Packaging-line integrators need a self-contained palletizing robot station that they can set down at the end of a small factory's line and move again later. It replaces lifting by hand. People pass close by, so it should work without a fence.

A conveyor in front delivers cartons of 209 × 172 × 115 mm, four side by side. Their tops lie 900 mm above the floor, and the row's centre is within 400 mm of the station's front. Some conveyors slope. A pallet of 1,200 × 1,000 × 150 mm stands on each side, its long edge toward the station. Integrators sometimes fit their own grippers. The hall is dry, with cardboard dust.

The maker will build 200 a year. This is a middle-priced product: cost matters, but so does uptime. The maker has a general machine and sheet-metal shop with welding, coating and electrical assembly, and the usual foundries, moulders, profile makers and component dealers.

| Need | Target |
|---|---|
| Payload at tool flange, gripper included | 20 kg |
| Carton mass | up to 2.5 kg each |
| Top of stack above floor | 2,400 mm |
| Tool tilt, any direction | 10° |
| Pace | 4 rows a minute |
| Placing repeatability | ±0.5 mm |
| Tool flange | ISO 9409-1-50-4-M6 |
| Base, length × width | at most 2,100 × 1,800 mm |
| Width between pallets | at most 900 mm |
| Station mass | at most 600 kg |
| Standing | no floor anchors; carries a 100 kg technician |
| Supply | 230 V, 3.5 kW; air at 0.5–0.7 MPa |
| Safety | ISO 10218, ISO/TS 15066 |

# The design

**Reaching both ends of the stack**

The pallets decide the layout. I put an 800 mm wide spine between them, with the arm's first axis on its centre line, and a crossbar in front that the pallets butt against. The farthest full row then lies 1,330 mm from that axis. A row must also pass over its neighbours, so at the top layer I carry it 150 mm above its final height.

A gantry would cover this volume easily, but its posts would surround both pallets and could not stay within the base. A four-axis palletizing arm keeps its tool level, which rules out sloping conveyors. I choose six axes: three to place the wrist, three to turn and tilt the tool.

The upper arm is 850 mm and the forearm 775 mm between axes, so shoulder and wrist can be 1,625 mm apart. The tool axis stands 150 mm ahead of the wrist and 190 mm to the side of the first axis. The far row therefore asks for 1,166 mm horizontally between shoulder and wrist. With a gripper 430 mm deep below the wrist, the wrist must work from 695 mm above the floor to 2,980 mm. On a fixed column the best shoulder height is halfway, and even there the distance is √(1,166² + 1,142²) = 1,632 mm. The arm is too short. Longer links would cure that, but would raise the shoulder torque in every pick.

So the shoulder rises, from 1,495 to 2,095 mm. The top carry then needs √(1,166² + 885²) = 1,464 mm. A carriage on the outside of a tall column would leave that column standing in the arm's way as it swings between pallets. I put the arm on top of a mast that slides inside the column.

**What the lift carries**

Mast, arm and payload come to about 143 kg, or 1.4 kN. The mast is a 160 mm aluminium profile on two size 25 rails, inside a steel box of 200 × 260 × 8 mm. Four carriages, in pairs 240 mm apart, take the arm's moment: 730 N m / 0.24 m / 2 is about 1.5 kN each, against a rating of 26.5 kN.

A 25 × 10 ball screw is driven through a 24:60 belt. The motor's 3.2 N m would give 2π × 3.2 × 2.5 / 0.01 = 5 kN before losses; the drive limits it to 2 kN rated and 4 kN peak. At 100 mm/s a full stroke takes 6 s, too slow for every row, so the lift moves between layers. From its top position the arm still reaches the conveyor: a row 400 mm ahead of the station asks √(1,156² + 765²) = 1,386 mm.

The load turns the screw back with 1,400 × 0.01 / 2π = 2.2 N m. A 5 N m brake sits on the screw itself, so a broken belt does not drop the mast. An aluminium sleeve rises with the mast and fills the opening in the lid. Its gap is 4 mm, too narrow for a fingertip.

**What the joints must hold**

Stretched level, 20 kg at 1.775 m asks 348 N m of the shoulder, and the links add about 380 by estimate: 730 N m in all. Ordinary planetary gears with 3 arcminutes of play would let the tool wander 1.6 mm at full reach. I use hollow strain wave gears in three sizes.

| Joint | Asked by weight | Rated / peak |
|---|---|---|
| J1 | no weight torque; 730 N m on its bearing | 688 / 1,152 N m; bearing 1,130 |
| J2 | 730 N m | 688 / 1,152 N m |
| J3 | about 300 N m | 351 / 702 N m |
| J4 | about 40 N m | 81 / 204 N m |
| J5 | about 10 N m with half a row held | 81 / 204 N m |
| J6 | almost none, as its axis is upright | 81 / 204 N m |

J2's motor gives 7.8 × 160 × 0.6 = 749 N m, so the gear sets its rating. At full stretch J2 is 6% over that. Over the pallets the lever is shorter and the torque is about 600 N m, within the rating. This stays open: either the controller must keep 20 kg out of full stretch, or both shoulder joints need a larger gear. The controller also limits acceleration by reach.

Gears, frameless motors, brakes and encoders are bought; casings, shafts and flanges are turned. The joint housings are sand cast in A356. A shoulder housing milled from solid would start as a 28 kg block, while 400 a year is too few to repay die-casting tools. Each casting is milled only from its three ends. The arm's tubes are 6061, 120 × 5 and 100 × 4 mm. The caps are moulded: three moulds serve 1,400 caps a year.

Radial screws close each joint, and four or six dowels between them carry the moment in shear; only the tool flange relies on its screws alone. Each doweled pair is reamed together. That removes play, but a replacement housing has to be reamed to its partner.

**Cables and air**

Power and bus run from board to board through sleeves in the joints. The large and medium sleeves have bores of 36 and 27 mm, which also pass two 8 mm vacuum tubes. The wrist's bore is 15 mm and cannot, so the tubes leave at the elbow and follow the forearm in a conduit. It can snag, and this hazard is still open. A spring retractor on the forearm must draw in its free loop, so that it catches nobody; its travel has to be worked out. Inside the column shroud the cables hang in a loop that follows the lift.

**Holding the row**

The gripper has four chambers at 210 mm pitch, one over each carton, with twelve 50 mm cups apiece. At 0.6 bar of vacuum one cup pulls up to 0.06 × 1,963 = 118 N, while a carton weighs 25 N. I use many cups for coverage, not force, and valves shut those that nothing covers. Each vacuum tube serves two chambers, so a row can be set down as two pairs. The ejector valves keep their state when power is cut.

**Standing without anchors**

The base is welded from steel box section, sawn and drilled. A casting this long would need a large pattern and gain nothing. Two cross members carry the column's 20 mm seat, and two more carry the ends of the deck.

The rails clear the floor by 47 mm, too little for forks and a pocket under them. So two fork pockets of 160 × 80 × 5 mm box section pass through slots milled in both rails, 410 mm ahead of the first axis and 290 mm behind it. About 20 mm of the rail is left above and below each slot. With the middle feet off the floor, the arm stretched and the technician on the deck, the front feet carry 4.0 kN. Each rail then takes 2.0 kN of shear and about 720 N m at its slot. That makes some 100 N/mm², against the steel's 235. Fatigue of the welds round the slots has to be worked out.

At 540 kg, the stretched arm moves the centre of gravity by 730 / (540 × 9.81) = 138 mm. The nearest line between outer feet is 535 mm from the first axis. On rubber with a friction of 0.7 the six feet resist about 2,800 N m of twist, against J1's peak of 1,152. Its brake gives 12 × 160 = 1,920 N m; gear friction adds to that, by an amount still to be worked out.

The cabinet stands behind the column and is only 370 mm wide, which leaves room to step beside it. Cabinet and shroud are mostly 2 mm sheet, laser cut and bent: at 200 a year that needs no press tools.

**Assembly and service**

The base is welded and coated first. The screw's support goes in through a window in the column, then the mast is lowered in with its rails. Each carriage gets a ground shim, so the welded column need not be accurate across its width. Cabinet, shroud and sleeve follow. Joint modules are built on the bench, and the arm grows from the foot outward as cables are threaded. Later, a hatch in the deck reaches the belt, a side cover reaches the lift motor and air units, and each joint's electronics lie under its cap.

**Against the brief**

- Payload: met over the pallets, at about 600 of 688 N m; at full stretch J2 exceeds its continuous rating by 6%, which must be cured as above.
- Cartons: met. Four at 2.5 kg and a gripper of about 8 kg make 18 kg.
- Stack of 2,400 mm: met in reach, using 1,464 of 1,625 mm at the far row; the lift moves only with scanners.
- Tilt: met by J4 and J5, which turn about 170° either way; 10° at the far row's top carry asks √(1,243² + 905²) = 1,538 of 1,625 mm.
- Pace: not met yet. Without a safety scanner the tool is held to 250 mm/s; 3.7 m of swing then takes 15 s before any lifting, so the target is missed. Scanners must therefore come with every station; how many see round two full pallets, and from where, has to be worked out, as the station has sockets for only two. The pace is then to be tested with them.
- Repeatability: to be tested.
- Tool flange: met, with four M6 on a 50 mm circle, a 31.5 mm recess and a 6 mm pin hole.
- Base: met, at 1,855 × 1,607 mm over switch and screw heads.
- Between pallets: met, at 804 mm over the sensors.
- Mass: about 540 kg by estimate, to be weighed.
- Standing: at rest it does not tip. With the technician on the deck's rear corner the centre of gravity lies at most (540 × 238 + 100 × 591) / 640 = 293 mm out, of 535. Tipping in an emergency stop with the lift raised has to be worked out; grip on the customer's floor is to be tested. The deck carries the technician in front of the column, over a 210 mm bay, at about 981 / 4 / (3² / 6) = 164 N/mm² of 235; beside the cabinet, where the frame leaves a longer bay open, it is to be tested.
- Moving: to be tested. A forklift takes the station from either side by its two pockets, which are 150 × 70 mm inside. Forks of 1,200 mm reach through both rails while the truck stays clear of the crossbar. With the arm folded, the centre of gravity lies within about 100 mm of the first axis by estimate, and so between the pockets.
- Supply: 50 A at 48 V is 2.4 kW in the mean, which fits. Short peaks of 62 A, with lift and controls, could pass 3.5 kW at the inlet. The controller therefore caps arm and lift together at 3.1 kW there, as the controls take up to 0.3 kW more. This may cost pace, and is to be tested. The filter regulator takes 1 MPa, above the given 0.7; whether the ejectors reach 0.6 bar of vacuum at 0.5 MPa has to be checked.
- Safety: not met yet, as the scanners and the conduit's retractor have to be worked out; the rest is to be tested. Contact is sensed from the difference between two encoders in each joint, not from torque sensors. That leaves out the lift, which can push with 4 kN: the safety controller keeps its torque off while a scanner sees anyone near, and whenever none is plugged in.
- Dust: the caps' vent slots are closed behind, and a 1 mm silicone gasket closes each seam. Both sets of air slots in the cabinet have filters, whose mats are changed from outside. The fan blows in through its filter: the door is sealed along one edge only, and a fan that blows out would draw dust past it. I claim no protection class. The cabinet's cooling is to be tested that way.
- Uptime: not shown; the life of gears, bearings and belt at 4 rows a minute has to be worked out.
- Cost: not costed.

The model that follows has neither the scanners nor the retractor yet, and J2's overload at full stretch is not cured. Please do not release it before all three are settled.

design.py (build123d, millimetres) builds the pieces and their assembly, and ends with product, the parts list, where each made piece names the folder of its shop programs. Its other words: bodies: what moves as one, the first standing still; joins: how the copies of a body hold; joints: a tree, each at 0 in the pose drawn; holds_by: the pair that keeps a setting, or hand, or load; stops: copies that meet at the end of a range; couples: gears, screws, belts and cables; cables: drawn only; order: each copy with the way it comes from, and how far; show: about six seconds of the product at work; yearly: how many are made in a year; spec: the ratings, loads, sizes and flows of such a product; drives: what moves each axis; tools: tool points with their payload; unit: two parts of one bought reducer or screw; tolerances: datums, sizes and fits that matter, by piece. Part 1 of 5:

FILE: design.py
"""Collaborative palletizing station, 20 kg: six-axis arm on a lifting column, with cabinet, base and vacuum head."""

import math
from collections import defaultdict, namedtuple
from functools import cache
from types import SimpleNamespace as Sizes

from build123d import *


X, Y, Z = Vector(1, 0, 0), Vector(0, 1, 0), Vector(0, 0, 1)
LOW = (Align.CENTER, Align.CENTER, Align.MIN)
HIGH = (Align.CENTER, Align.CENTER, Align.MAX)
BOTH = (-1, 1)

# ---------------------------------------------------------------- sizes: axes and pose
SHOULDER_Z, SHOULDER_OFFSET = 1495, 225
UPPER_ARM, ELBOW_OFFSET, FOREARM = 850, 185, 775
WRIST_OFFSET, WRIST_REACH, FLANGE_DROP = 150, 150, 116
SWING, LEAN, BEND, ROLL, TWIST = 38, 61, 115.5, 1.5, -42  # J1, J2, J3, J5, J6; J4 keeps the tool down
ARM_RANGE, TOOL_RANGE, STROKE = 170, 360, 600
PAYLOAD = 20

# ---------------------------------------------------------------- sizes: base
DECK_Z, DECK_T = 170, 3
BASE_FRONT, BASE_REAR, SPINE_W = -920, 920, 800
BEAM_L, BEAM_W, BEAM_H = 1596, 300, 120
TUBE_WALL, TUBE_R = 5, 10
RAIL_W, RAIL_H = 80, 120
FORK_X, FORK_W, FORK_H, FORK_INSET = (-410, 290), 160, 80, 3  # pockets for a forklift, on either side of the centre of gravity
MEMBER_W, MEMBER_H = 80, 100
MEMBER_GAP = 10  # the foremost cross member carries the deck's front edge, clear of the rails' welds on the cross beam
SEAT_FRONT, SEAT_REAR, SEAT_T = -320, 180, 20
PAD, PAD_T = 50, 20
END_PLATE_T, SHEET_T, BEND_R = 6, 2, 2
EDGE_BREAK, RELIEF_L = 0.3, 40  # cut edges that a hand meets are broken; those in a flange's relief are shorter
POST_AT, POST_H, POST_D, POST_WALL, POST_FLANGE, POST_T = (-765, 740), 200, 40, 3, 70, 8
BEAM_X, BEAM_REAR = BASE_FRONT + BEAM_W / 2, BASE_FRONT + BEAM_W
FRAME_Z = DECK_Z - DECK_T
RAIL_Y = (SPINE_W - RAIL_W) / 2
BEAM_FEET_Y, RAIL_FEET_X = 720, (0, 840)
PALLET_SENSOR_X = 400
HATCH = (-222, 62, 200, 318)  # in the deck, to reach the belt

# ---------------------------------------------------------------- sizes: lift
COLUMN_X, COLUMN_Y, COLUMN_WALL, COLUMN_TOP = 200, 260, 8, 1235
PLATE_T, MOTOR_PLATE_T, NUT_PLATE_T = 20, 8, 15
COLUMN_Z, FOOT_FRONT = FRAME_Z + PLATE_T, -280
COLUMN_FOOT = [(125, -178), (125, 178), (-125, 178), (-125, 100), (FOOT_FRONT, 100), (FOOT_FRONT, -100), (-125, -100), (-125, -178)]
MAST, MAST_WALL, MAST_PAD, MAST_Z, MAST_TOP = 160, 5, 1, 270, 1250
MAST_PORT, MAST_EDGE = 66, 2  # the pads are milled down by MAST_EDGE, which leaves a datum edge for the rails
GUIDE_L, GUIDE_W, GUIDE_PITCH, GUIDE_H, GUIDE_HEIGHT, GUIDE_SINK = 960, 23, 60, 36, 22, 9
GUIDE_Z = (MAST_Z + MAST_TOP) / 2
CARRIAGE_Z, CARRIAGE_L, CARRIAGE_HOLES = (935, 1175), 84, 35
CARRIER_W, CARRIER_L, CARRIER_T, SEAT_DEPTH = 106, 80, 9.5, 1.5  # each carriage hangs on a plate, which lies on a milled seat outside the column
SHIM_T = COLUMN_Y / 2 - SEAT_DEPTH - MAST / 2 - MAST_PAD - GUIDE_H
COLUMN_WINDOW, WINDOW_R = (-62, 62, 205, 345), 20  # on the far side, for the screw's support, its brake and the nut's grease nipple
SCREW_Z, SCREW_L, SCREW_LEAD = 209, 750, 10
BELT_PITCH, BELT_W, BELT_TEETH, MOTOR_TEETH, SCREW_TEETH = 5, 15, 120, 24, 60
PULLEY_Z, MOTOR_X = 128, -193
MOTOR_IN, MOTOR_OUT = 14, 6  # the motor slides in to take the belt, and out to tension it
SCREW_BRAKE, SCREW_FLATS = Sizes(d=88, h=18, pcd=78, m=4, screw=20, torque=5), 22  # the raised load turns the screw back with 2 N m
WASHER_T, SLOT_WASHER_T = 3, 4
OVERRUN = 5  # past each end of the stroke, to the buffers; the limit sensors trip half way
LOW_BUFFER_D, LOW_BUFFER_X, HIGH_BUFFER_D = 40, 70, 12  # hard polyurethane: it stops the mast before the ball nut reaches the screw's brake, or a rail's end its carriage
TOP_PLATE_Z = MAST_TOP + PLATE_T
LOOP_AT, LOOP_Z, CLAMP_X, CLAMP_Y, CLAMP_Z = (-195, -30), 730, -170, 70, 1120  # the hanging cable loop
LOOP_CABLES = (4.6, 4.6, 3.4, 8, 8)  # 48 V, 0 V, the bus, and the two vacuum tubes
HOOD_FRONT, HOOD_REAR, HOOD_W, HOOD_POST = -265, -107, 160, 60
SLEEVE_FRONT, SLEEVE_REAR, SLEEVE_W, SLEEVE_LOW = -270, 110, 304, 620  # it rises with the top plate, and fills the lid's opening over the whole stroke

# ---------------------------------------------------------------- sizes: shroud and cabinet
TOP_Z, HALF_W = 1260, 185
SHROUD_FRONT, SHROUD_CHAMFER, SHROUD_SEAM = -325, 27, -110
CABINET_FRONT, CABINET_REAR, SLOPE_X, SLOPE_Z = 133, 905, 600, 985
DOOR_FRONT, DOOR_REAR, DOOR_LOW, DOOR_TOP, DOOR_GAP, DOOR_DEPTH = 255, 868, 215, 1217, 3, 14.5
DOOR_CORNERS = ((DOOR_REAR, 958), (584, DOOR_TOP))
HINGE_Z, LOCK_X, LOCK_Z, DOOR_SWING = (348, 1018), 820, (319, 804), 178
SOCKET_Y, SOCKET_Z, MAINS_Z, AIR_Z = 120, (316, 371, 426), 223, 480
LAMP_X, CONFIRM_X, LAMP_Y = 435, 490, 130
FLANGE, PLINTH_T = 25, 3
LID_GAP = 4  # round the lift's sleeve: too narrow for a finger tip (ISO 13857)
SERVICE = (-274, -135, 235, 925)  # the opening in the shroud's far side
BACKPLATE_Y, BACKPLATE = 168, (270, 845, 240, 950)
SCREEN_W, SCREEN_H, SCREEN_AT, BUTTON_AT = 350, 235, 145, 330  # down the slope
FAN_Z, SWITCH_Z, OUTLET_Z = 850, 650, 330
FILTER_W, FILTER_H, FILTER_T = 248, 134, 12
SLOPE = math.degrees(math.atan2(TOP_Z - SLOPE_Z, CABINET_REAR - SLOPE_X))
INNER_W = HALF_W - SHEET_T
FOLD = SHEET_T + BEND_R

# ---------------------------------------------------------------- sizes: joint modules
SEAM_GAP, SLIDE_RING_T, BAND_T, BEARING_B, STANDOFF, BOARD_T = 0.5, 2, 1.5, 7, 8, 1.6
SLIP, PRESS, BAND_GRIP = 0.07, 0.0075, 0.5  # on the radius: a spigot's play, a journal's interference (m5), a seam band's stretch
SPRING_ROOM, SPRING_LIP = 1.5, 1.5  # behind the rear bearing


def socket(od, bore, depth, at, band, m, count, length, pin=None, pins=0):
    """A mouth that takes a spigot: its radial screws and dowels stand at `at` from the face, under a band. The dowels carry the link's moments in shear."""
    return Sizes(od=od, bore=bore, depth=depth, at=at, band=band, m=m, count=count, length=length, pin=pin, pins=pins)


Pin = namedtuple("Pin", "d length")
LARGE_PIN, MEDIUM_PIN, SMALL_PIN, DOWEL_OVER, DOWEL_PLAY = Pin(8, 20), Pin(6, 16), Pin(4, 16), 0.01, 0.1
LARGE_SOCKET = socket(196, 172, 18, 11, 20, 6, 12, 20, LARGE_PIN, 6)
ELBOW_SOCKET = socket(162, 142, 15, 9, 17, 5, 12, 20, MEDIUM_PIN, 6)
MEDIUM_SOCKET = socket(144, 124, 13, 7, 14.5, 5, 12, 16, MEDIUM_PIN, 6)
SMALL_SOCKET = socket(110, 90, 11, 7, 13.5, 4, 8, 14, SMALL_PIN, 4)
TOOL_SOCKET = socket(100, 90, 11, 7, 0, 4, 8, 10)
Port = namedtuple("Port", "angle r way pegs", defaults=(1, 0))  # a board socket's mouth; way: 1 toward the rim, -1 toward the bore; pegs: the span of its two pegs
PEG_D, PEG_BACK = 3, 9.1
WIDE_PORTS = {"neck power": Port(0, 48, 1, 17.1), "neck bus": Port(28, 59), "axis bus": Port(130, 31, -1), "brake": Port(156, 59), "motor": Port(180, 58.8, 1, 11.4), "encoder": Port(204, 59)}
LARGE_BOARD = Sizes(name="Large", d=120, bore=44, pcd=104, amps=36, cooled=True, ports={**WIDE_PORTS, "axis power": Port(90, 33.5, -1, 17.1)})
MEDIUM_BOARD = Sizes(name="Medium", d=120, bore=44, pcd=104, amps=25, cooled=True, ports={**WIDE_PORTS, "axis power": Port(90, 31, -1)})
SMALL_BOARD = Sizes(name="Small", d=88, bore=20, pcd=72, amps=9, cooled=False, ports={
    "neck power": Port(0, 30), "neck bus": Port(26, 43), "axis power": Port(90, 20, -1), "axis bus": Port(130, 19, -1), "brake": Port(156, 43), "motor": Port(180, 42.7), "encoder": Port(204, 43)})
PILOT_L, HUB_L, SLEEVE_LIP, RING_SEAT = 4, 18, 2, 3.5  # the output flange's pilot and hub, the sleeve's stop in it, and the seat on the sleeve's tail
HEAT_PLATE_T, HEAT_PAD_T, HEAT_GAP = 5, 2, 1.5  # under a cooled board's bridge; the pad is squeezed into the gap


def module(name, socket, board, gear, motor, brake, speed, **own):
    """One size of joint. Its z runs from the gear's seat toward the cap."""
    s = Sizes(name=name, socket=socket, board=board, gear=gear, motor=motor, brake=brake, speed=speed, **own)
    s.seat = SLIDE_RING_T + gear.m + gear.flange  # behind the housing's front face
    s.output_t = socket.depth + s.seat + SEAM_GAP - gear.out
    s.web = s.output_t - gear.out_m
    s.input = gear.depth + gear.stub
    s.stack = s.input + 4
    s.barrel = s.stack + motor.stack + 2
    s.wall = max(s.barrel + gear.in_m, s.barrel + motor.ends - 2) + 1.5
    s.back = s.wall + BEARING_B + SPRING_ROOM + SPRING_LIP
    s.tail = s.back + brake.h + STANDOFF - 1
    s.reader = s.back + brake.h + STANDOFF
    s.driver = s.reader + BOARD_T + STANDOFF
    s.sleeve_z = SLEEVE_LIP - gear.out - s.web
    s.sleeve_l = s.reader + BOARD_T + 1.5 + RING_SEAT - s.sleeve_z
    s.rpm = speed * gear.ratio // 6
    s.rated, s.peak = (min(limit, round(torque * gear.ratio * gear.efficiency)) for limit, torque in ((gear.rated, motor.torque), (gear.peak, motor.peak)))
    return s


# The gears are high-torque units with slim flanges, made to order for such joints; moment: what the output bearing may carry, N m. The motors are wound for the joints' speeds.
# With 20 kg at full reach, weight asks about 730 N m of J2 and of J1's bearing, and 300 of J3; the controller limits the acceleration by the reach.
LARGE = module(
    "Large", LARGE_SOCKET, LARGE_BOARD, bearing=(50, 65), tail_bore=44, sleeve=(40, 2), pilot=167, lip=6, ring=16, recess=120, skirt=190.5, speed=90,
    gear=Sizes(size=50, ratio=160, rated=688, peak=1534, moment=1130, efficiency=0.6, od=190, flange=16, pcd=180, count=18, m=6, screw=35, body=160, depth=54, stub=8, out=28, out_d=134, out_pcd=100, out_m=8, out_screw=16,
               pilot=66, shaft=62, bore=52, in_d=70, in_pcd=61, in_m=4, in_screw=45, grams=(6700, 1700, 850)),
    motor=Sizes(od=130, stack=35, ends=6.5, gap=100, bore=80, rim=3, slots=24, poles=28, torque=7.8, peak=12, amps=36, lead=7, grams=(940, 570, 750)),
    brake=Sizes(d=120, h=26, pcd=100, m=4, screw=30, torque=12, grams=(1050, 150)))
MEDIUM = module(
    "Medium", ELBOW_SOCKET, MEDIUM_BOARD, bearing=(40, 52), tail_bore=33, sleeve=(30, 1.5), pilot=131, lip=5, ring=13, recess=104, skirt=153, speed=150,
    gear=Sizes(size=40, ratio=120, rated=382, peak=802, moment=850, efficiency=0.65, od=152, flange=13, pcd=142, count=18, m=5, screw=30, body=125, depth=40, stub=7, out=24, out_d=106, out_pcd=88, out_m=6, out_screw=12,
               pilot=56, shaft=52, bore=42, in_d=62, in_pcd=52, in_m=4, in_screw=40, grams=(3400, 1150, 480)),
    motor=Sizes(od=100, stack=28, ends=6, gap=75, bore=62, rim=2.5, slots=24, poles=28, torque=4.5, peak=9, amps=25, lead=6, grams=(475, 340, 310)),
    brake=Sizes(d=112, h=18, pcd=86, m=4, screw=20, torque=6, grams=(620, 80)))
SMALL = module(
    "Small", SMALL_SOCKET, SMALL_BOARD, bearing=(25, 37), tail_bore=20, sleeve=(18, 1.5), pilot=90, lip=4, ring=10, recess=67, skirt=107.4, speed=180,
    gear=Sizes(size=25, ratio=100, rated=87, peak=204, moment=258, efficiency=0.65, od=107, flange=9, pcd=98, count=12, m=4, screw=20, body=85, depth=27.5, stub=6, out=18, out_d=76, out_pcd=57, out_m=4, out_screw=10,
               pilot=39, shaft=35, bore=27, in_d=42, in_pcd=34, in_m=3, in_screw=30, grams=(1100, 340, 160)),
    motor=Sizes(od=70, stack=18, ends=5, gap=51, bore=40, rim=2, slots=18, poles=20, torque=1.25, peak=3.5, amps=8, lead=4, grams=(160, 110, 112)),
    brake=Sizes(d=80, h=13, pcd=60, m=3, screw=16, torque=1.5, grams=(240, 30)))
OUTPUT_SCREWS, ROTOR_SCREWS = 12, 6

# ---------------------------------------------------------------- sizes: housings and caps
# A housing's z is its joint's axis, from the crossing with its neck toward the cap; the neck points to +x, the bulge to -x.
SEAM_SLANT, CAP_WALL, CAP_DRAFT, CAP_ROOF, CAP_SEAT, CAP_GASKET, VENTS = 8, 2.5, 2, 4, 4, 1, 7
VENT_BACK = 1.5  # the wall that closes each vent slot against dirt
LEDGE_W, LEDGE_Y, LEDGE_T, LEDGE_PAD = 44, 62, 8, (32, 11, 3)  # it takes the heat plate
LARGE_CAP = Sizes(name="Large", r=101, bulge=28, h=47, edge=10, m=4, screw=12, boss=14, vent=(4, 10, 9))
MEDIUM_CAP = Sizes(name="Medium", r=82, bulge=18, h=52, edge=10, m=4, screw=12, boss=14, vent=(3.5, 8, 9))
SMALL_CAP = Sizes(name="Small", r=58, bulge=10, h=19, edge=6, m=3, screw=10, boss=11, vent=(2.5, 5.5, 5.5))


def housing(name, module, cap, neck, reach, front, step, top, wall):
    """reach: to the neck's face; front, step, top: z of the front face, the body's end and the cap's face."""
    h = Sizes(name=name, module=module, cap=cap, neck=neck, reach=reach, front=front, step=step, top=top, wall=wall, r=cap.r, nose=cap.r - 1, seam=top - cap.h)
    h.seat = front + module.seat if module else None
    h.floor = h.seat + module.lip + module.ring if module else front + ELBOW_SOCKET.depth + 6
    h.ledge = h.seat + module.driver - HEAT_GAP - HEAT_PLATE_T if module and module.board.cooled else None
    return h


SHOULDER = housing("Shoulder housing", LARGE, LARGE_CAP, LARGE_SOCKET, 122, 122 + SEAM_GAP - SHOULDER_OFFSET, -74, 138, 5)
ELBOW_DRIVE = housing("Elbow drive housing", MEDIUM, MEDIUM_CAP, MEDIUM_SOCKET, 97, -82, -58, 126, 4.5)
ELBOW = housing("Elbow housing", None, MEDIUM_CAP, MEDIUM_SOCKET, 97, SEAM_GAP - ELBOW_OFFSET - ELBOW_DRIVE.front, -58, 126, 4.5)
WRIST = housing("Wrist housing", SMALL, SMALL_CAP, SMALL_SOCKET, 72, 72 + SEAM_GAP - WRIST_OFFSET, -56, 95, 4)
HAND = housing("Tool housing", SMALL, SMALL_CAP, SMALL_SOCKET, 72, -66, -58, 69, 4)
FOOT_SQUARE, FOOT_T, FOOT_HOLES, FOOT_WALL, FOOT_PORT_Z = 210, 22, 176, 7, 42
RATING_PLATE = Sizes(angle=250, arc=60, low=25, top=58, t=0.5)
FOOT_H = SHOULDER_Z + SHOULDER.front - SEAM_GAP - TOP_PLATE_Z

# ---------------------------------------------------------------- sizes: tubes
# Both are cylinder tube, cold-drawn on a mandrel to a bore of H11: that leaves 0.15 to 0.26 a side for the spigots' glue
UPPER_TUBE = Sizes(d=120, wall=5, m=5, screw=10)
FORE_TUBE = Sizes(d=100, wall=4, m=4, screw=10)
SHOULDER_ROOT = Sizes(bore=72, top=22, taper=30, chamfer=1)  # the flat shoulder flange has a thick wall where its spigot rises; it tapers out before the tube's screws
SHOULDER_FLANGE = Sizes(socket=LARGE_SOCKET, tube=UPPER_TUBE, rim=6, cone=14, length=16, screws=47, steps=[(81, 6), (80, 11), (69, 11), (68, 14)], root=SHOULDER_ROOT)
UPPER_ELBOW_FLANGE = Sizes(socket=MEDIUM_SOCKET, tube=UPPER_TUBE, rim=6, cone=30, length=40, screws=13, steps=[], root=None)
FORE_ELBOW_FLANGE = Sizes(socket=MEDIUM_SOCKET, tube=FORE_TUBE, rim=4, cone=44, length=51, screws=13, steps=[], root=None)
WRIST_FLANGE = Sizes(socket=SMALL_SOCKET, tube=FORE_TUBE, rim=28, cone=36, length=42, screws=13, steps=[], root=None)
UPPER_TUBE.length = UPPER_ARM - SHOULDER.reach - SHOULDER_FLANGE.length - ELBOW_DRIVE.reach - UPPER_ELBOW_FLANGE.length
FORE_TUBE.length = FOREARM - ELBOW.reach - FORE_ELBOW_FLANGE.length - WRIST.reach - WRIST_FLANGE.length
UPPER_TUBE.screws = (SHOULDER_FLANGE.screws, UPPER_TUBE.length - UPPER_ELBOW_FLANGE.screws)
FORE_TUBE.screws = (FORE_ELBOW_FLANGE.screws, FORE_TUBE.length - WRIST_FLANGE.screws)
TUBE_GRIP, TUBE_SCREWS, GLUE_GAP = 20, 8, 0.3  # the spigot's length past its screws
CLAMP_W, CONDUIT_D, CONDUIT_OFF = 22, 24, 72

# ---------------------------------------------------------------- sizes: tool flange (ISO 9409-1-50-4-M6) and gripper
ISO_D, ISO_PCD, ISO_RECESS, ISO_PIN = 63, 50, 31.5, 6
TOOL_L = FLANGE_DROP + HAND.front - SEAM_GAP
EXTENSION_L, EXTENSION_D, EXTENSION_WALL, EXTENSION_T = 212, 32, 4, 10
GRIP_BEAM_L, GRIP_BEAM_W, GRIP_BEAM_H, GRIP_BEAM_WALL = 816, 105, 18, 2
ZONES, ZONE_PITCH, CHAMBER_W, CHAMBER_H, CHAMBER_WALL = 4, 210, 155, 37, 5
CUP_PLATE_T = 10
CUP_D, CUP_H, CUP_ACROSS, CUP_ALONG = 50, 37, 55, 52.5
CUP_Z = -CHAMBER_H - CUP_PLATE_T
CARTON = (172, 209, 115)
CHAMBER_L = ZONE_PITCH - 0.5
POSTS = [(i * 18, j * CUP_ALONG) for i in BOTH for j in BOTH]
PORTS = [(i * 37, 76) for i in BOTH]
CUPS = [(i * CUP_ACROSS, (j - 1.5) * CUP_ALONG) for i in (-1, 0, 1) for j in range(4)]
ZONE_PLACES = [Pos(0, (k - 1.5) * ZONE_PITCH) * Rot(0, 0, 180 * (k % 2)) for k in range(ZONES)]
G18, G18_PITCH = 9.73, 0.907  # G1/8 pipe thread


# ---------------------------------------------------------------- features that many pieces share
Bore = namedtuple("Bore", "at way d depth pitch thread sink ream", defaults=(0, 0, 0, False))
PITCH = {3: 0.5, 4: 0.7, 5: 0.8, 6: 1, 8: 1.25, 10: 1.5, 12: 1.75, 16: 2}
CLEAR = {3: 3.4, 4: 4.5, 5: 5.5, 6: 6.6, 8: 9, 10: 11, 12: 13.5, 16: 17.5}
CLINCH = {4: (5.4, 7.9, 2), 6: (8.7, 11, 4)}  # self-clinching nuts: shank, body, height
SUNK = 0.3  # a countersunk head lies this far under the face


def polar(r, angle, z=0):
    return Vector(r * math.cos(math.radians(angle)), r * math.sin(math.radians(angle)), z)


def circle_of(pcd, count, z=0, start=0):
    return [polar(pcd / 2, start + 360 * k / count, z) for k in range(count)]


def square_of(a, b, z=0, x=0, y=0):
    return [Vector(x + i * a / 2, y + j * b / 2, z) for i in BOTH for j in BOTH]


def frame(origin, z=Z, x=X):
    return Plane(origin=origin, x_dir=x, z_dir=z).location


def plain(points, way, d, wall, sink=0, ream=False):
    """Holes through a wall."""
    return [Bore(Vector(p), way, d, wall, sink=sink, ream=ream) for p in points]


def clear(points, way, m, wall, sunk=False):
    return plain(points, way, CLEAR[m], wall, sink=round(2.24 * m + 2 * SUNK, 1) if sunk else 0)


def tapped(points, way, m, wall, pitch=0):
    """Threads through a wall."""
    return [Bore(Vector(p), way, m, wall, pitch or PITCH[m], wall) for p in points]


def clinched(points, way, m, wall=SHEET_T):
    """Holes for self-clinching nuts, which sit on the far face."""
    return plain(points, way, CLINCH[m][0], wall)


def blind(points, way, m, thread):
    """Blind threads, drilled three pitches deeper."""
    return [Bore(Vector(p), way, m, thread + 3 * PITCH[m], PITCH[m], thread) for p in points]


def reamed(at, way, d, depth):
    """A blind pin hole, drilled 0.2 small and 0.5 deeper."""
    return Bore(at, way, d, depth + 0.5, 0.2, depth, ream=True)


def radial(r, count, z):
    """Points on a barrel, half a pitch off the x axis, each with the way to the axis."""
    return [([polar(r, a, z)], -polar(1, a)) for a in (360 * (k + 0.5) / count for k in range(count))]


def shifted(place, bores):
    return [b._replace(at=(place * Pos(b.at)).position, way=turned(place, b.way)) for b in bores]


def turned(place, way):
    return (place * Pos(way)).position - place.position


def outline(points):
    """A face from corners (x, y) or (x, y, radius)."""
    corners, edges, ends = [Vector(*p[:2]) for p in points], [], []
    for k, (p, corner) in enumerate(zip(points, corners)):
        r = p[2] if len(p) > 2 else 0
        back, on = (corners[k - 1] - corner).normalized(), (corners[(k + 1) % len(points)] - corner).normalized()
        half = math.radians(back.get_angle(on)) / 2
        leg = r / math.tan(half) if r else 0
        ends.append((corner + back * leg, corner + on * leg))
        if r:
            edges.append(Edge.make_three_point_arc(ends[-1][0], corner + (back + on).normalized() * (r / math.sin(half) - r), ends[-1][1]))
    edges += [Edge.make_line(a[1], b[0]) for a, b in zip(ends, ends[1:] + ends[:1]) if (a[1] - b[0]).length > 1e-6]
    face = Face(Wire(edges))
    return face if face.normal_at().Z > 0 else -face


def rounded(points, r):
    return [(x, y, r) for x, y in points]


def box_of(x0, x1, y0, y1, r=0):
    return rounded([(x0, y0), (x1, y0), (x1, y1), (x0, y1)], r)


def offset_left(points, by, closed=False):
    """The same line of corners, moved to its left."""
    corners, out = [Vector(*p[:2]) for p in points], []
    for k, corner in enumerate(corners):
        before = corner - corners[k - 1] if k or closed else corners[1] - corner
        after = corners[(k + 1) % len(corners)] - corner if k < len(corners) - 1 or closed else before
        a, b = Z.cross(before.normalized()), Z.cross(after.normalized())
        moved = corner + (a + b) * (by / (1 + a.dot(b)))
        out.append((moved.X, moved.Y))
    return out


def strip(points):
    """The section of a bent sheet, which lies to the left of the points."""
    turns = [0, *((Vector(*b) - Vector(*a)).cross(Vector(*c) - Vector(*b)).Z for a, b, c in zip(points, points[1:], points[2:])), 0]
    right = [(*p, 0 if not t else FOLD if t > 0 else BEND_R) for p, t in zip(points, turns)]
    left = [(*p, 0 if not t else BEND_R if t > 0 else FOLD) for p, t in zip(offset_left(points, SHEET_T), turns)]
    return outline(right + left[::-1])


def flange(start, end, out, inward, height):
    """Folds a flange inward; start and end lie on the finished outer corner."""
    start, end = Vector(start), Vector(end)
    section = Plane(origin=start, x_dir=out, z_dir=out.cross(inward)) * strip([(-FOLD - 1, 0), (0, 0), (0, height)])
    extrude(section, amount=(end - start).length, dir=(end - start).normalized())


def slab(points, z, thickness, mode=Mode.ADD, plane=Plane.XY):
    extrude(plane.offset(z) * outline(points), amount=thickness, dir=plane.z_dir, mode=mode)


def spin(points, mode=Mode.ADD):
    """Revolves a half section of (radius, z) about z."""
    revolve(Plane.XZ * outline(points), Axis.Z, mode=mode)


def ring(od, bore, z0, z1, mode=Mode.ADD):
    spin([(bore / 2, z0), (od / 2, z0), (od / 2, z1), (bore / 2, z1)], mode)


def block(x0, x1, y0, y1, z0, z1, r=0, mode=Mode.ADD):
    slab(box_of(x0, x1, y0, y1, r), z0, z1 - z0, mode)


def hexagon(flats, z, height, mode=Mode.ADD):
    slab([tuple(p)[:2] for p in circle_of(flats / math.cos(math.pi / 6), 6)], z, height, mode)


def tap_drill(bore):
    return round(round((bore.d - bore.pitch) * 10 + 0.01) / 10, 1)


def is_blind(bore):
    return 0 < bore.thread < bore.depth


@cache
def cutter(d, depth, core, thread, sink):
    mouth = [(sink / 2 + 1.5, -1.5), (d / 2, (sink - d) / 2)] if sink else [(d / 2, -1)]
    floor = [(d / 2, thread), (core / 2, thread), (core / 2, depth), (0, depth + 0.3 * core)] if core else [(d / 2, depth + 1), (0, depth + 1)]
    return Solid.revolve(Plane.XZ * outline([(0, mouth[0][1]), *mouth, *floor]), 360, Axis.Z)


def drill(bores):
    add([Plane(origin=b.at, z_dir=b.way) * cutter(b.d, b.depth, tap_drill(b) if is_blind(b) else 0, b.thread, b.sink) for b in bores], mode=Mode.SUBTRACT)


def turned_piece(profile, bores=()):
    with BuildPart() as piece:
        spin(profile)
        if bores:
            drill(bores)
    return piece.part


def flat_piece(points, z, thickness, bores=(), windows=(), rounds=()):
    """A plate in the xy plane with cut windows, cut round holes (x, y, d) and drilled holes."""
    with BuildPart() as plate:
        slab(points, z, thickness)
        for window in windows:
            slab(window, z, thickness, Mode.SUBTRACT)
        if bores or rounds:
            drill([*bores, *(Bore(Vector(x, y, z), Z, d, thickness) for x, y, d in rounds)])
    return plate.part


def deburred(part, edge=EDGE_BREAK):
    """Breaks a sheet's outline and windows, or a tube's ends, on both faces; with edge 0 the piece stays as it is cut."""
    def is_square(e):
        one, other = (f.normal_at(e @ 0.5) for f in piece.faces() if e in f.edges())
        return abs(one.dot(other)) < 0.01

    with BuildPart() as piece:
        add(part)
        if edge:
            chamfer([e for e in piece.edges().filter_by(GeomType.LINE) if e.length > RELIEF_L and is_square(e)], edge)
    return piece.part


def box_tube(plane, w, h, wall, r, length, bores=()):
    with BuildPart() as tube:
        with BuildSketch(plane):
            RectangleRounded(w, h, r)
            RectangleRounded(w - 2 * wall, h - 2 * wall, r - wall, mode=Mode.SUBTRACT)
        extrude(amount=length)
        if bores:
            drill(bores)
    return tube.part


def round_tube(d, wall, length, bores=()):
    with BuildPart() as tube:
        with BuildSketch():
            Circle(d / 2)
            Circle(d / 2 - wall, mode=Mode.SUBTRACT)
        extrude(amount=length)
        if bores:
            drill(bores)
    return tube.part


# ---------------------------------------------------------------- base
BEAM_Z, RAIL_Z = DECK_Z - BEAM_H / 2, FRAME_Z - RAIL_H / 2
DECK_SCREWS_X = [BEAM_REAR + 50 + 288 * k for k in range(6)]
POST_SCREWS = circle_of(56, 4, start=45)
COLUMN_BOLTS = [Vector(x, j * 155) for x in (-105, -35, 35, 105) for j in BOTH]
CABINET_SCREWS = [Vector(x, j * 167) for x in (200, 510, 820) for j in BOTH]
PLINTH_SCREWS = [Vector(x, j * y) for x, y in ((-305, 60), (-200, 165)) for j in BOTH]
HATCH_SCREWS = [Vector(x, y) for x in (HATCH[0] + 11, HATCH[1] - 11) for y in (HATCH[2] + 15, HATCH[3] - 15)]
HATCH_HOLES = clear([p + Z * DECK_T for p in HATCH_SCREWS], -Z, 4, DECK_T, sunk=True)
POST_HOLES, DECK_PORT_D = plain(POST_SCREWS, Z, 6, POST_T), 20
GUARD_FRONT, GUARD_REAR, GUARD_SIDES, GUARD_Z = SEAT_FRONT + MEMBER_W + 2, SEAT_REAR - MEMBER_W - 2, (-88, 290), 56  # the hatch opens into it
GUARD_SCREWS = square_of(200, GUARD_SIDES[1] - GUARD_SIDES[0] + 32, x=(GUARD_FRONT + GUARD_REAR) / 2, y=sum(GUARD_SIDES) / 2)
END_SCREWS = square_of(BEAM_W - 36, BEAM_H - 36)
CROSS_BEAM_HOLES = [
    *plain([(-BEAM_W / 2, j * (445 + 105 * k), 0) for j in BOTH for k in range(4)], X, 20, TUBE_WALL, sink=20 + 2 * EDGE_BREAK),
    *plain([(0, j * BEAM_FEET_Y, -BEAM_H / 2) for j in BOTH], Z, 20, TUBE_WALL),
    *tapped([p + Vector(POST_AT[0] - BEAM_X, POST_AT[1], BEAM_H / 2) for p in POST_SCREWS], -Z, 5, TUBE_WALL)]
SPINE_RAIL_HOLES = [
    *tapped([(x, 0, RAIL_H / 2) for x in DECK_SCREWS_X], -Z, 5, TUBE_WALL),
    *plain([(x, 0, -RAIL_H / 2) for x in RAIL_FEET_X], Z, 20, TUBE_WALL),
    *(b for j in BOTH for b in plain([(PALLET_SENSOR_X, j * RAIL_W / 2, 0)], -Y * j, 18.5, TUBE_WALL))]
SEAT_HOLES = [*tapped([p + Z * SEAT_T for p in COLUMN_BOLTS], -Z, 16, SEAT_T), *tapped([p + Z * SEAT_T for p in PLINTH_SCREWS], -Z, 6, SEAT_T),
              *tapped(GUARD_SCREWS, Z, 5, SEAT_T), *blind([p + Z * SEAT_T for p in HATCH_SCREWS], -Z, 4, 9)]
PAD_HOLES = tapped([(0, 0, PAD_T)], -Z, 16, PAD_T)
END_PLATE_HOLES = tapped([p + Z * END_PLATE_T for p in END_SCREWS], -Z, 6, END_PLATE_T)
DECK_NUTS = clinched([p + Z * DECK_T for p in CABINET_SCREWS], -Z, 6, DECK_T)


def make_cross_beam():
    return deburred(box_tube(Plane(origin=(0, BEAM_L / 2, 0), x_dir=X, z_dir=-Y), BEAM_W, BEAM_H, TUBE_WALL, TUBE_R, BEAM_L, CROSS_BEAM_HOLES))


def make_spine_rail():
    with BuildPart() as rail:
        add(box_tube(Plane.YZ.offset(BEAM_REAR), RAIL_W, RAIL_H, TUBE_WALL, TUBE_R, BASE_REAR - BEAM_REAR, SPINE_RAIL_HOLES))
        for x in FORK_X:  # the pocket lies on the slot's lower edge, with 0.5 to spare elsewhere
            slab(box_of(x - FORK_W / 2 - 0.5, x + FORK_W / 2 + 0.5, -FORK_H / 2, FORK_H / 2 + 0.5, TUBE_R), -RAIL_W / 2, RAIL_W, Mode.SUBTRACT, Plane.XZ)
    return rail.part


def make_fork_pocket():  # its ends stand back from the rails' faces, which leaves a corner for the weld
    return deburred(box_tube(Plane.XZ.offset(FORK_INSET - SPINE_W / 2), FORK_W, FORK_H, TUBE_WALL, TUBE_R, SPINE_W - 2 * FORK_INSET))


def make_cross_member():
    return deburred(box_tube(Plane.XZ.offset(RAIL_W - SPINE_W / 2), MEMBER_W, MEMBER_H, TUBE_WALL, TUBE_R, SPINE_W - 2 * RAIL_W))


def make_column_seat(edge=EDGE_BREAK):  # one window clears the belt, the other lets a hand reach it
    windows = [box_of(-266, 62, -86, 86, 10), box_of(HATCH[0] + 28, HATCH[1] - 28, HATCH[2] + 2, GUARD_SIDES[1], 20)]
    return deburred(flat_piece(box_of(SEAT_FRONT, SEAT_REAR, RAIL_W - SPINE_W / 2, SPINE_W / 2 - RAIL_W), 0, SEAT_T, SEAT_HOLES, windows), edge)


def make_belt_hatch():  # flush with the deck
    return flat_piece(rounded(offset_left(box_of(*HATCH), 1, True), 4), 0, DECK_T, HATCH_HOLES)


def make_belt_guard():  # under the column's seat, between two cross members
    near, far = ([(y + j * 27, FRAME_Z - SEAT_T), (y, FRAME_Z - SEAT_T), (y, GUARD_Z)] for j, y in zip(BOTH, GUARD_SIDES))
    with BuildPart() as guard:
        extrude(Plane.YZ.offset(GUARD_FRONT) * strip(far + near[::-1]), amount=GUARD_REAR - GUARD_FRONT)
        drill(clear([p + Z * (FRAME_Z - SEAT_T) for p in GUARD_SCREWS], -Z, 5, SHEET_T))
    return guard.part


def make_foot_pad():
    return flat_piece(box_of(-PAD / 2, PAD / 2, -PAD / 2, PAD / 2, 6), 0, PAD_T, PAD_HOLES)


def make_end_plate():  # closes the cross beam behind its cover; its weld is ground flush
    w, h = BEAM_W / 2 - TUBE_WALL, BEAM_H / 2 - TUBE_WALL
    return flat_piece(box_of(-w, w, -h, h, TUBE_R), 0, END_PLATE_T, END_PLATE_HOLES, [box_of(-w + 35, w - 35, -h + 20, h - 20, 10)])


def make_end_cover(edge=EDGE_BREAK):
    cover = flat_piece(box_of(-BEAM_W / 2, BEAM_W / 2, -BEAM_H / 2, BEAM_H / 2, TUBE_R), 0, SHEET_T, rounds=[(p.X, p.Y, CLEAR[6]) for p in END_SCREWS])
    return deburred(cover, edge)


def make_deck(edge=EDGE_BREAK):
    rounds = [(x, j * RAIL_Y, CLEAR[5]) for x in DECK_SCREWS_X for j in BOTH] + [(p.X, p.Y, CLEAR[6]) for p in PLINTH_SCREWS] + [(PALLET_SENSOR_X, 0, DECK_PORT_D)]
    deck = flat_piece(box_of(BEAM_REAR, BASE_REAR, -SPINE_W / 2, SPINE_W / 2, 3), 0, DECK_T, DECK_NUTS, [rounded(offset_left(COLUMN_FOOT, -2, True), 3), box_of(*HATCH, 5)], rounds)
    return deburred(deck, edge)


def make_post_tube():  # the post is the reference that the arm is taught on
    return round_tube(POST_D, POST_WALL, POST_H - 2 * POST_T)


def make_post_flange():
    with BuildPart() as disc:
        Cylinder(POST_FLANGE / 2, POST_T, align=LOW)
        drill(POST_HOLES)
    return disc.part


# ---------------------------------------------------------------- lift
MOTOR_PLATE_SCREWS, MOTOR_SLOT = square_of(90, 138, x=MOTOR_X), 15
MOTOR_SCREWS = [p + X * MOTOR_X for p in circle_of(90, 4, start=45)]
SUPPORT_SCREWS = circle_of(SCREW_BRAKE.pcd, 4, start=45)
NUT_SCREWS = [polar(25.5, a) for a in (0, 45, 135, 180, 225, 315)]
MAST_PORTS = square_of(2 * MAST_PORT, 2 * MAST_PORT)
FOOT_BOLTS = square_of(FOOT_HOLES, FOOT_HOLES)
FOOT_PINS = [Vector(FOOT_HOLES / 2 + 6, -55), Vector(-55, FOOT_HOLES / 2 + 6)]
HOOD_POSTS = square_of(110, 120, x=(HOOD_FRONT + HOOD_REAR) / 2)
GUIDE_SCREWS = [GUIDE_PITCH * (k - 7.5) for k in range(16)]
LOW_BUFFERS, HIGH_BUFFERS = [Vector(i * LOW_BUFFER_X, 0) for i in BOTH], [Vector(0, j * 110) for j in BOTH]
SENSOR_X = COLUMN_WALL + 2 - COLUMN_X / 2
SWITCH_HEIGHTS = [MAST_Z - NUT_PLATE_T - OVERRUN / 2, MAST_Z + STROKE + OVERRUN / 2]  # they see the nut plate's edge
COLUMN_FACE = Plane(origin=(-COLUMN_X / 2, 0, 0), x_dir=-Y, z_dir=-X).location  # x across, y up
AIR_UNITS = {"Filter regulator": [(70, 560)], "Vacuum ejector": [(-5, 600), (-70, 600)], "Cable clamp": [(-CLAMP_Y, CLAMP_Z)]}
AIR_EARS = 140
CARRIAGE_SCREWS, CARRIER_SCREWS = square_of(CARRIAGE_HOLES, CARRIAGE_HOLES), [Vector(x, j * 41) for x in (-29, 0, 29) for j in BOTH]
SEATS = [frame((0, j * (COLUMN_Y / 2 - SEAT_DEPTH), z), Y * j, Z * i) for j in BOTH for i, z in zip((1, -1), CARRIAGE_Z)]  # x toward the carriage's grease nipple
SEAT_POCKET, SEAT_WINDOW = (-CARRIER_L / 2 - 3, CARRIER_L / 2 + 3, -CARRIER_W / 2 - 3, CARRIER_W / 2 + 3), (-34, 62, -28, 28)  # the window passes the shim and a grease gun
SEAT_R = 9
COLUMN_HOLES = [
    *(b for seat in SEATS for b in shifted(seat, tapped(CARRIER_SCREWS, -Z, 8, COLUMN_WALL - SEAT_DEPTH))),
    *tapped([(-COLUMN_X / 2, -90, z) for z in SWITCH_HEIGHTS], X, 12, COLUMN_WALL, pitch=1),
    *shifted(COLUMN_FACE, tapped([(x, y + j * AIR_EARS / 2, 0) for spots in AIR_UNITS.values() for x, y in spots for j in BOTH], -Z, 4, COLUMN_WALL))]
CARRIER_HOLES = [*clear(CARRIAGE_SCREWS, Z, 6, CARRIER_T), *clear(CARRIER_SCREWS, Z, 8, CARRIER_T)]
SHIM_HOLES = clear(CARRIAGE_SCREWS, Z, 6, SHIM_T)
PULL_BLOCK_X, PULL_BLOCK_T, PULL_Z = MOTOR_X - 59, 12, PLATE_T / 2  # the belt's tension screw pulls on this block
COLUMN_FOOT_HOLES = [
    *plain(SUPPORT_SCREWS, Z, 8.5, PLATE_T), *clear([(FOOT_FRONT, 0, PULL_Z)], X, 6, PULL_BLOCK_X - MOTOR_OUT - 2 - FOOT_FRONT),
    *tapped([p + Z * PLATE_T for p in LOW_BUFFERS], -Z, 8, PLATE_T), *clear([p + Z * PLATE_T for p in COLUMN_BOLTS], -Z, 16, PLATE_T)]
MOTOR_PLATE_HOLES = [b for m, points in ((6, MOTOR_SCREWS), (8, MOTOR_PLATE_SCREWS)) for b in tapped([p + Z * MOTOR_PLATE_T for p in points], -Z, m, MOTOR_PLATE_T)]
PULL_BLOCK_HOLES = tapped([(0, PULL_Z, 0)], Z, 6, PULL_BLOCK_T)
SLEEVE_X, SLEEVE_L = (SLEEVE_FRONT + SLEEVE_REAR) / 2, SLEEVE_REAR - SLEEVE_FRONT
SLEEVE_NUTS = clinched([(x, 15 - SLEEVE_W / 2, MAST_TOP) for x in (-150, 0, 150)], -Z, 6)
SLEEVE_SCREWS = [Vector(SLEEVE_X + b.at.X, j * b.at.Y, PLATE_T) for b in SLEEVE_NUTS for j in BOTH]
NUT_PLATE_HOLES = [*clear(MAST_PORTS, Z, 12, NUT_PLATE_T, sunk=True), *tapped(NUT_SCREWS, Z, 6, NUT_PLATE_T), *tapped(HIGH_BUFFERS, Z, 4, NUT_PLATE_T)]
TOP_PLATE_HOLES = [
    *clear([p + Z * PLATE_T for p in MAST_PORTS], -Z, 12, PLATE_T, sunk=True), *tapped([p + Z * PLATE_T for p in FOOT_BOLTS], -Z, 12, PLATE_T),
    *plain([p + Z * PLATE_T for p in FOOT_PINS], -Z, 8, PLATE_T, ream=True), *blind([p + Z * PLATE_T for p in HOOD_POSTS], -Z, 4, 10), *clear(SLEEVE_SCREWS, -Z, 6, PLATE_T, sunk=True)]
TOP_PLATE, LOOP_PORT_D = box_of(SLEEVE_FRONT, SLEEVE_REAR, -SLEEVE_W / 2, SLEEVE_W / 2, FOLD), 44
MAST_L, MAST_THREAD, MAST_RIB = MAST_TOP - MAST_Z, 26, 14
MAST_HOLES = [b for j in BOTH for b in tapped([(0, j * (MAST / 2 + MAST_PAD), MAST_L / 2 + s) for s in GUIDE_SCREWS], -Y * j, 6, MAST_RIB)]
MAST_PORT_D, PAD_HALF = 10.2, 16


def mast_section():
    """Outside and inside of the profile: pads for the rails, screw ports in the corners."""
    a, b, c = MAST / 2, MAST / 2 - MAST_WALL, MAST_PORT - 12
    outside = [(a, a, 3), (PAD_HALF, a, 0.8), (PAD_HALF, a + MAST_PAD + MAST_EDGE, 0.8)]
    inside = [(b, c, 3), (c, c, 8), (c, b, 3), (12, b, 2), (12, a + MAST_PAD - MAST_RIB, 2)]
    quarters = lambda q: [*q, *((-x, y, r) for x, y, r in q[::-1]), *((-x, -y, r) for x, y, r in q), *((x, -y, r) for x, y, r in q[::-1])]
    return quarters(outside), quarters(inside)


def make_mast():
    outside, inside = mast_section()
    with BuildPart() as mast:
        slab(outside, 0, MAST_L)
        slab(inside, 0, MAST_L, Mode.SUBTRACT)
        for j in BOTH:
            block(-GUIDE_W / 2, PAD_HALF, *sorted((j * (MAST / 2 + MAST_PAD), j * MAST)), 0, MAST_L, mode=Mode.SUBTRACT)
        drill(plain(MAST_PORTS, Z, MAST_PORT_D, MAST_L))
        drill([*MAST_HOLES, *plain(MAST_PORTS, Z, 12, MAST_THREAD - 1), *plain([p + Z * MAST_L for p in MAST_PORTS], -Z, 12, MAST_THREAD - 1)])
    return mast.part


def make_column():  # its four seats are milled after welding, square to its foot
    with BuildPart() as column:
        add(box_tube(Plane.XY.offset(COLUMN_Z), COLUMN_X, COLUMN_Y, COLUMN_WALL, 2 * COLUMN_WALL, COLUMN_TOP - COLUMN_Z))
        for seat in SEATS:
            slab(box_of(*SEAT_POCKET, SEAT_R), 0, SEAT_DEPTH, Mode.SUBTRACT, Plane(seat))
            slab(box_of(*SEAT_WINDOW, SEAT_R), SEAT_DEPTH - COLUMN_WALL, COLUMN_WALL, Mode.SUBTRACT, Plane(seat))
        slab(box_of(*COLUMN_WINDOW, WINDOW_R), -COLUMN_Y / 2, COLUMN_WALL, Mode.SUBTRACT, Plane.XZ)
        drill(COLUMN_HOLES)
    return column.part


def make_column_foot():  # the screw's support floats in it by 1, and finds its place from the nut
    r = MOTOR_SLOT / 2
    slots = [box_of(p.X - MOTOR_OUT - r + 2, p.X + MOTOR_IN + r - 2, p.Y - r, p.Y + r, r) for p in MOTOR_PLATE_SCREWS]
    return flat_piece(rounded(COLUMN_FOOT, 6), 0, PLATE_T, COLUMN_FOOT_HOLES, [box_of(PULL_BLOCK_X - MOTOR_OUT - 2, MOTOR_X + MOTOR_IN + 42, -43, 43, 5), *slots], [(0, 0, 59)])


def make_carriage_plate():  # ground on both faces
    return flat_piece(box_of(-CARRIER_L / 2, CARRIER_L / 2, -CARRIER_W / 2, CARRIER_W / 2, SEAT_R), 0, CARRIER_T, CARRIER_HOLES)


def make_carriage_shim():  # ground to the depth that is measured from its own seat to its carriage
    return flat_piece(box_of(-29, 29, -24, 24, 6), 0, SHIM_T, SHIM_HOLES)


def make_motor_plate():
    return flat_piece(box_of(MOTOR_X - 62, MOTOR_X + 62, -82, 82, 6), 0, MOTOR_PLATE_T, MOTOR_PLATE_HOLES, rounds=[(MOTOR_X, 0, 70.4)])


def make_tension_block():
    return flat_piece(box_of(-15, 15, 0, PLATE_T), 0, PULL_BLOCK_T, PULL_BLOCK_HOLES)


def make_nut_plate():
    return flat_piece(box_of(-88, 88, -118, 118, 10), 0, NUT_PLATE_T, NUT_PLATE_HOLES, rounds=[(0, 0, 40.5)])


def make_top_plate(edge=EDGE_BREAK):
    return deburred(flat_piece(TOP_PLATE, 0, PLATE_T, TOP_PLATE_HOLES, rounds=[(*LOOP_AT, LOOP_PORT_D)]), edge)


def make_sleeve_half():  # the two seams are ground flush
    half, side, fold = SLEEVE_L / 2, -SLEEVE_W / 2, FOLD + 0.5
    with BuildPart() as sleeve:
        block(FOLD - half, half - FOLD, side, side + SHEET_T, SLEEVE_LOW, MAST_TOP - FOLD)
        flange((FLANGE - half, side, MAST_TOP), (half - FLANGE, side, MAST_TOP), Z, Y, FLANGE + 2)
        for i in BOTH:
            flange((i * half, side, SLEEVE_LOW), (i * half, side, MAST_TOP - fold), X * i, Y, -side)
            block(*sorted((i * half, i * (half - SHEET_T))), side + 3 * fold, 0, MAST_TOP - fold, MAST_TOP)
        drill(SLEEVE_NUTS)
    return sleeve.part


def make_cable_hood():
    top, w, depth = HOOD_POST + SHEET_T, HOOD_W / 2, HOOD_POST + SHEET_T - 0.5
    with BuildPart() as hood:
        block(HOOD_FRONT + FOLD, HOOD_REAR, FOLD - w, w - FOLD, HOOD_POST, top)
        flange((HOOD_FRONT, FOLD + 0.5 - w, top), (HOOD_FRONT, w - FOLD - 0.5, top), -X, -Z, depth)
        for j in BOTH:
            flange((HOOD_FRONT + FOLD + 0.5, j * w, top), (HOOD_REAR, j * w, top), Y * j, -Z, depth)
        drill(clear([p + Z * top for p in HOOD_POSTS], -Z, 4, SHEET_T))
    return hood.part


# ---------------------------------------------------------------- shroud
SHROUD_LOW, LID_Z = DECK_Z + PLINTH_T, TOP_Z - SHEET_T
FLANGE_LOW = DECK_Z + 60  # the flanges end above the column's foot
PANEL_L = CABINET_FRONT - SHROUD_SEAM - 2
PANEL_X, PANEL_SCREW_Y = CABINET_FRONT - PANEL_L / 2, HALF_W - 16
PANEL_SCREWS_Z, PANEL_SCREWS_X = (300, 740, 1180), (-70, 70)
SHROUD_PLAN = [(SHROUD_SEAM, HALF_W), (SHROUD_FRONT + SHROUD_CHAMFER, HALF_W), (SHROUD_FRONT, HALF_W - SHROUD_CHAMFER),
               (SHROUD_FRONT, SHROUD_CHAMFER - HALF_W), (SHROUD_FRONT + SHROUD_CHAMFER, -HALF_W), (SHROUD_SEAM, -HALF_W)]
SOCKETS = [Vector(SHROUD_FRONT, j * SOCKET_Y, z) for j in BOTH for z in SOCKET_Z]
SENSOR_AT, MAINS_AT, AIR_AT = SOCKETS[3], Vector(SHROUD_FRONT, SOCKET_Y + 10, MAINS_Z), Vector(SHROUD_FRONT, SOCKET_Y, AIR_Z)
SAFETY_SOCKETS = SOCKETS[:2]
PANEL_NUTS = {i: clinched([(i * PANEL_L / 2, -PANEL_SCREW_Y, z) for z in PANEL_SCREWS_Z], -X * i, 4) for i in BOTH}  # only the flange toward the cabinet gets them
PANEL_TOP_NUTS = clinched([(x, -PANEL_SCREW_Y, LID_Z) for x in PANEL_SCREWS_X], -Z, 4)
SERVICE_NUTS = clinched([(x, HALF_W, z) for x in (SERVICE[0] - 10, SERVICE[1] + 10) for z in (SERVICE[2] + 15, sum(SERVICE[2:]) / 2, SERVICE[3] - 15)], -Y, 4)

def make_front_shroud():
    plan = [(SHROUD_SEAM, HALF_W - FLANGE), *SHROUD_PLAN, (SHROUD_SEAM, FLANGE - HALF_W)]
    with BuildPart() as shroud:
        extrude(Plane.XY.offset(SHROUD_LOW) * strip(plan), amount=LID_Z - SHROUD_LOW)
        block(SHROUD_SEAM - FOLD - 0.5, SHROUD_SEAM, -HALF_W, HALF_W, SHROUD_LOW, FLANGE_LOW, mode=Mode.SUBTRACT)
        slab(box_of(*SERVICE, 10), -HALF_W, SHEET_T, Mode.SUBTRACT, Plane.XZ)
        drill([*plain([*SOCKETS, AIR_AT], X, 16.3, SHEET_T), *plain([MAINS_AT], X, 22.3, SHEET_T), *SERVICE_NUTS])
    return shroud.part


def make_service_cover(edge=EDGE_BREAK):  # before the lift's motor, the limit sensors and the air units
    front, rear, low, top = SERVICE
    cover = flat_piece(box_of(front - 19, rear + 19, low - 8, top + 8, 4), 0, SHEET_T, rounds=[(b.at.X, b.at.Z, CLEAR[4]) for b in SERVICE_NUTS])
    return deburred(cover, edge)


def make_plinth(edge=EDGE_BREAK):
    inside = [(SHROUD_FRONT + 35, 135, 10), (SHROUD_FRONT + 35, -135, 10)]
    outside = offset_left(SHROUD_PLAN, -6)[1:-1]
    ends = [(-135, j * (HALF_W + 6), 3) for j in BOTH]
    points = [ends[1], *rounded(outside, 6), ends[0], (-135, -135, 3), *inside[::-1], (-135, 135, 3)]
    return deburred(flat_piece(points, 0, PLINTH_T, rounds=[(p.X, p.Y, CLEAR[6]) for p in PLINTH_SCREWS]), edge)


def round_sleeve(gap):
    return rounded(offset_left(TOP_PLATE, -gap, True), FOLD + gap)


def make_lid(edge=EDGE_BREAK):
    points = [(CABINET_FRONT, HALF_W), *rounded(SHROUD_PLAN[1:-1], FOLD), (CABINET_FRONT, -HALF_W)]
    rounds = [(PANEL_X + x, j * PANEL_SCREW_Y, CLEAR[4]) for x in PANEL_SCREWS_X for j in BOTH]
    return deburred(flat_piece(points, 0, SHEET_T, windows=[round_sleeve(LID_GAP)], rounds=rounds), edge)


def make_lid_lip():  # keeps dust out of the gap round the sleeve
    return flat_piece(round_sleeve(LID_GAP + 8), 0, SHEET_T, windows=[round_sleeve(1)])


def make_side_panel():
    half = PANEL_L / 2
    with BuildPart() as panel:
        block(FOLD - half, half - FOLD, -HALF_W, -INNER_W, DECK_Z + 1, LID_Z - FOLD)
        flange((FLANGE - half, -HALF_W, LID_Z), (half - FLANGE, -HALF_W, LID_Z), Z, Y, FLANGE)
        for i in BOTH:
            flange((i * half, -HALF_W, FLANGE_LOW), (i * half, -HALF_W, LID_Z - FLANGE), X * i, Y, FLANGE)
        drill([*PANEL_NUTS[-1], *PANEL_NUTS[1], *PANEL_TOP_NUTS])
    return panel.part


# ---------------------------------------------------------------- cabinet
SIDE_PLANE = Plane.XZ  # x along the station, y up; its z points to the door's side
SIDE_OUTLINE = [(CABINET_FRONT, DECK_Z + FOLD), (CABINET_REAR, DECK_Z + FOLD), (CABINET_REAR, SLOPE_Z, FOLD), (SLOPE_X, TOP_Z, FOLD), (CABINET_FRONT, TOP_Z)]
DOORWAY = [(DOOR_FRONT, DOOR_LOW), (DOOR_REAR, DOOR_LOW), *DOOR_CORNERS, (DOOR_FRONT, DOOR_TOP)]
HINGE_X, HINGE_OUT, HINGE_SCREWS = DOOR_FRONT + DOOR_GAP / 2, 6, square_of(30, 32)
ON_SLOPE = frame((SLOPE_X, 0, TOP_Z), polar(1, 0) * math.sin(math.radians(SLOPE)) + Z * math.cos(math.radians(SLOPE)), Vector(CABINET_REAR - SLOPE_X, 0, SLOPE_Z - TOP_Z))
ON_REAR = frame((CABINET_REAR, 0, 0), X, Y)  # x across, y up
SCREEN_SCREWS = square_of(SCREEN_H - 12, SCREEN_W - 40, x=SCREEN_AT)
STOP_AT, BUTTONS = Vector(BUTTON_AT, -95), [Vector(BUTTON_AT, y) for y in (-10, 50, 110)]
FAN_SCREWS = square_of(105, 105, y=FAN_Z)
BACKPLATE_SCREWS = [Vector(x, BACKPLATE_Y, z) for x in (BACKPLATE[0] + 12, BACKPLATE[1] - 12) for z in (BACKPLATE[2] + 12, BACKPLATE[3] - 12)]
CABLE_PORT, CABLE_SLOT = Vector(CABINET_FRONT, 142, 500), (28, 96)
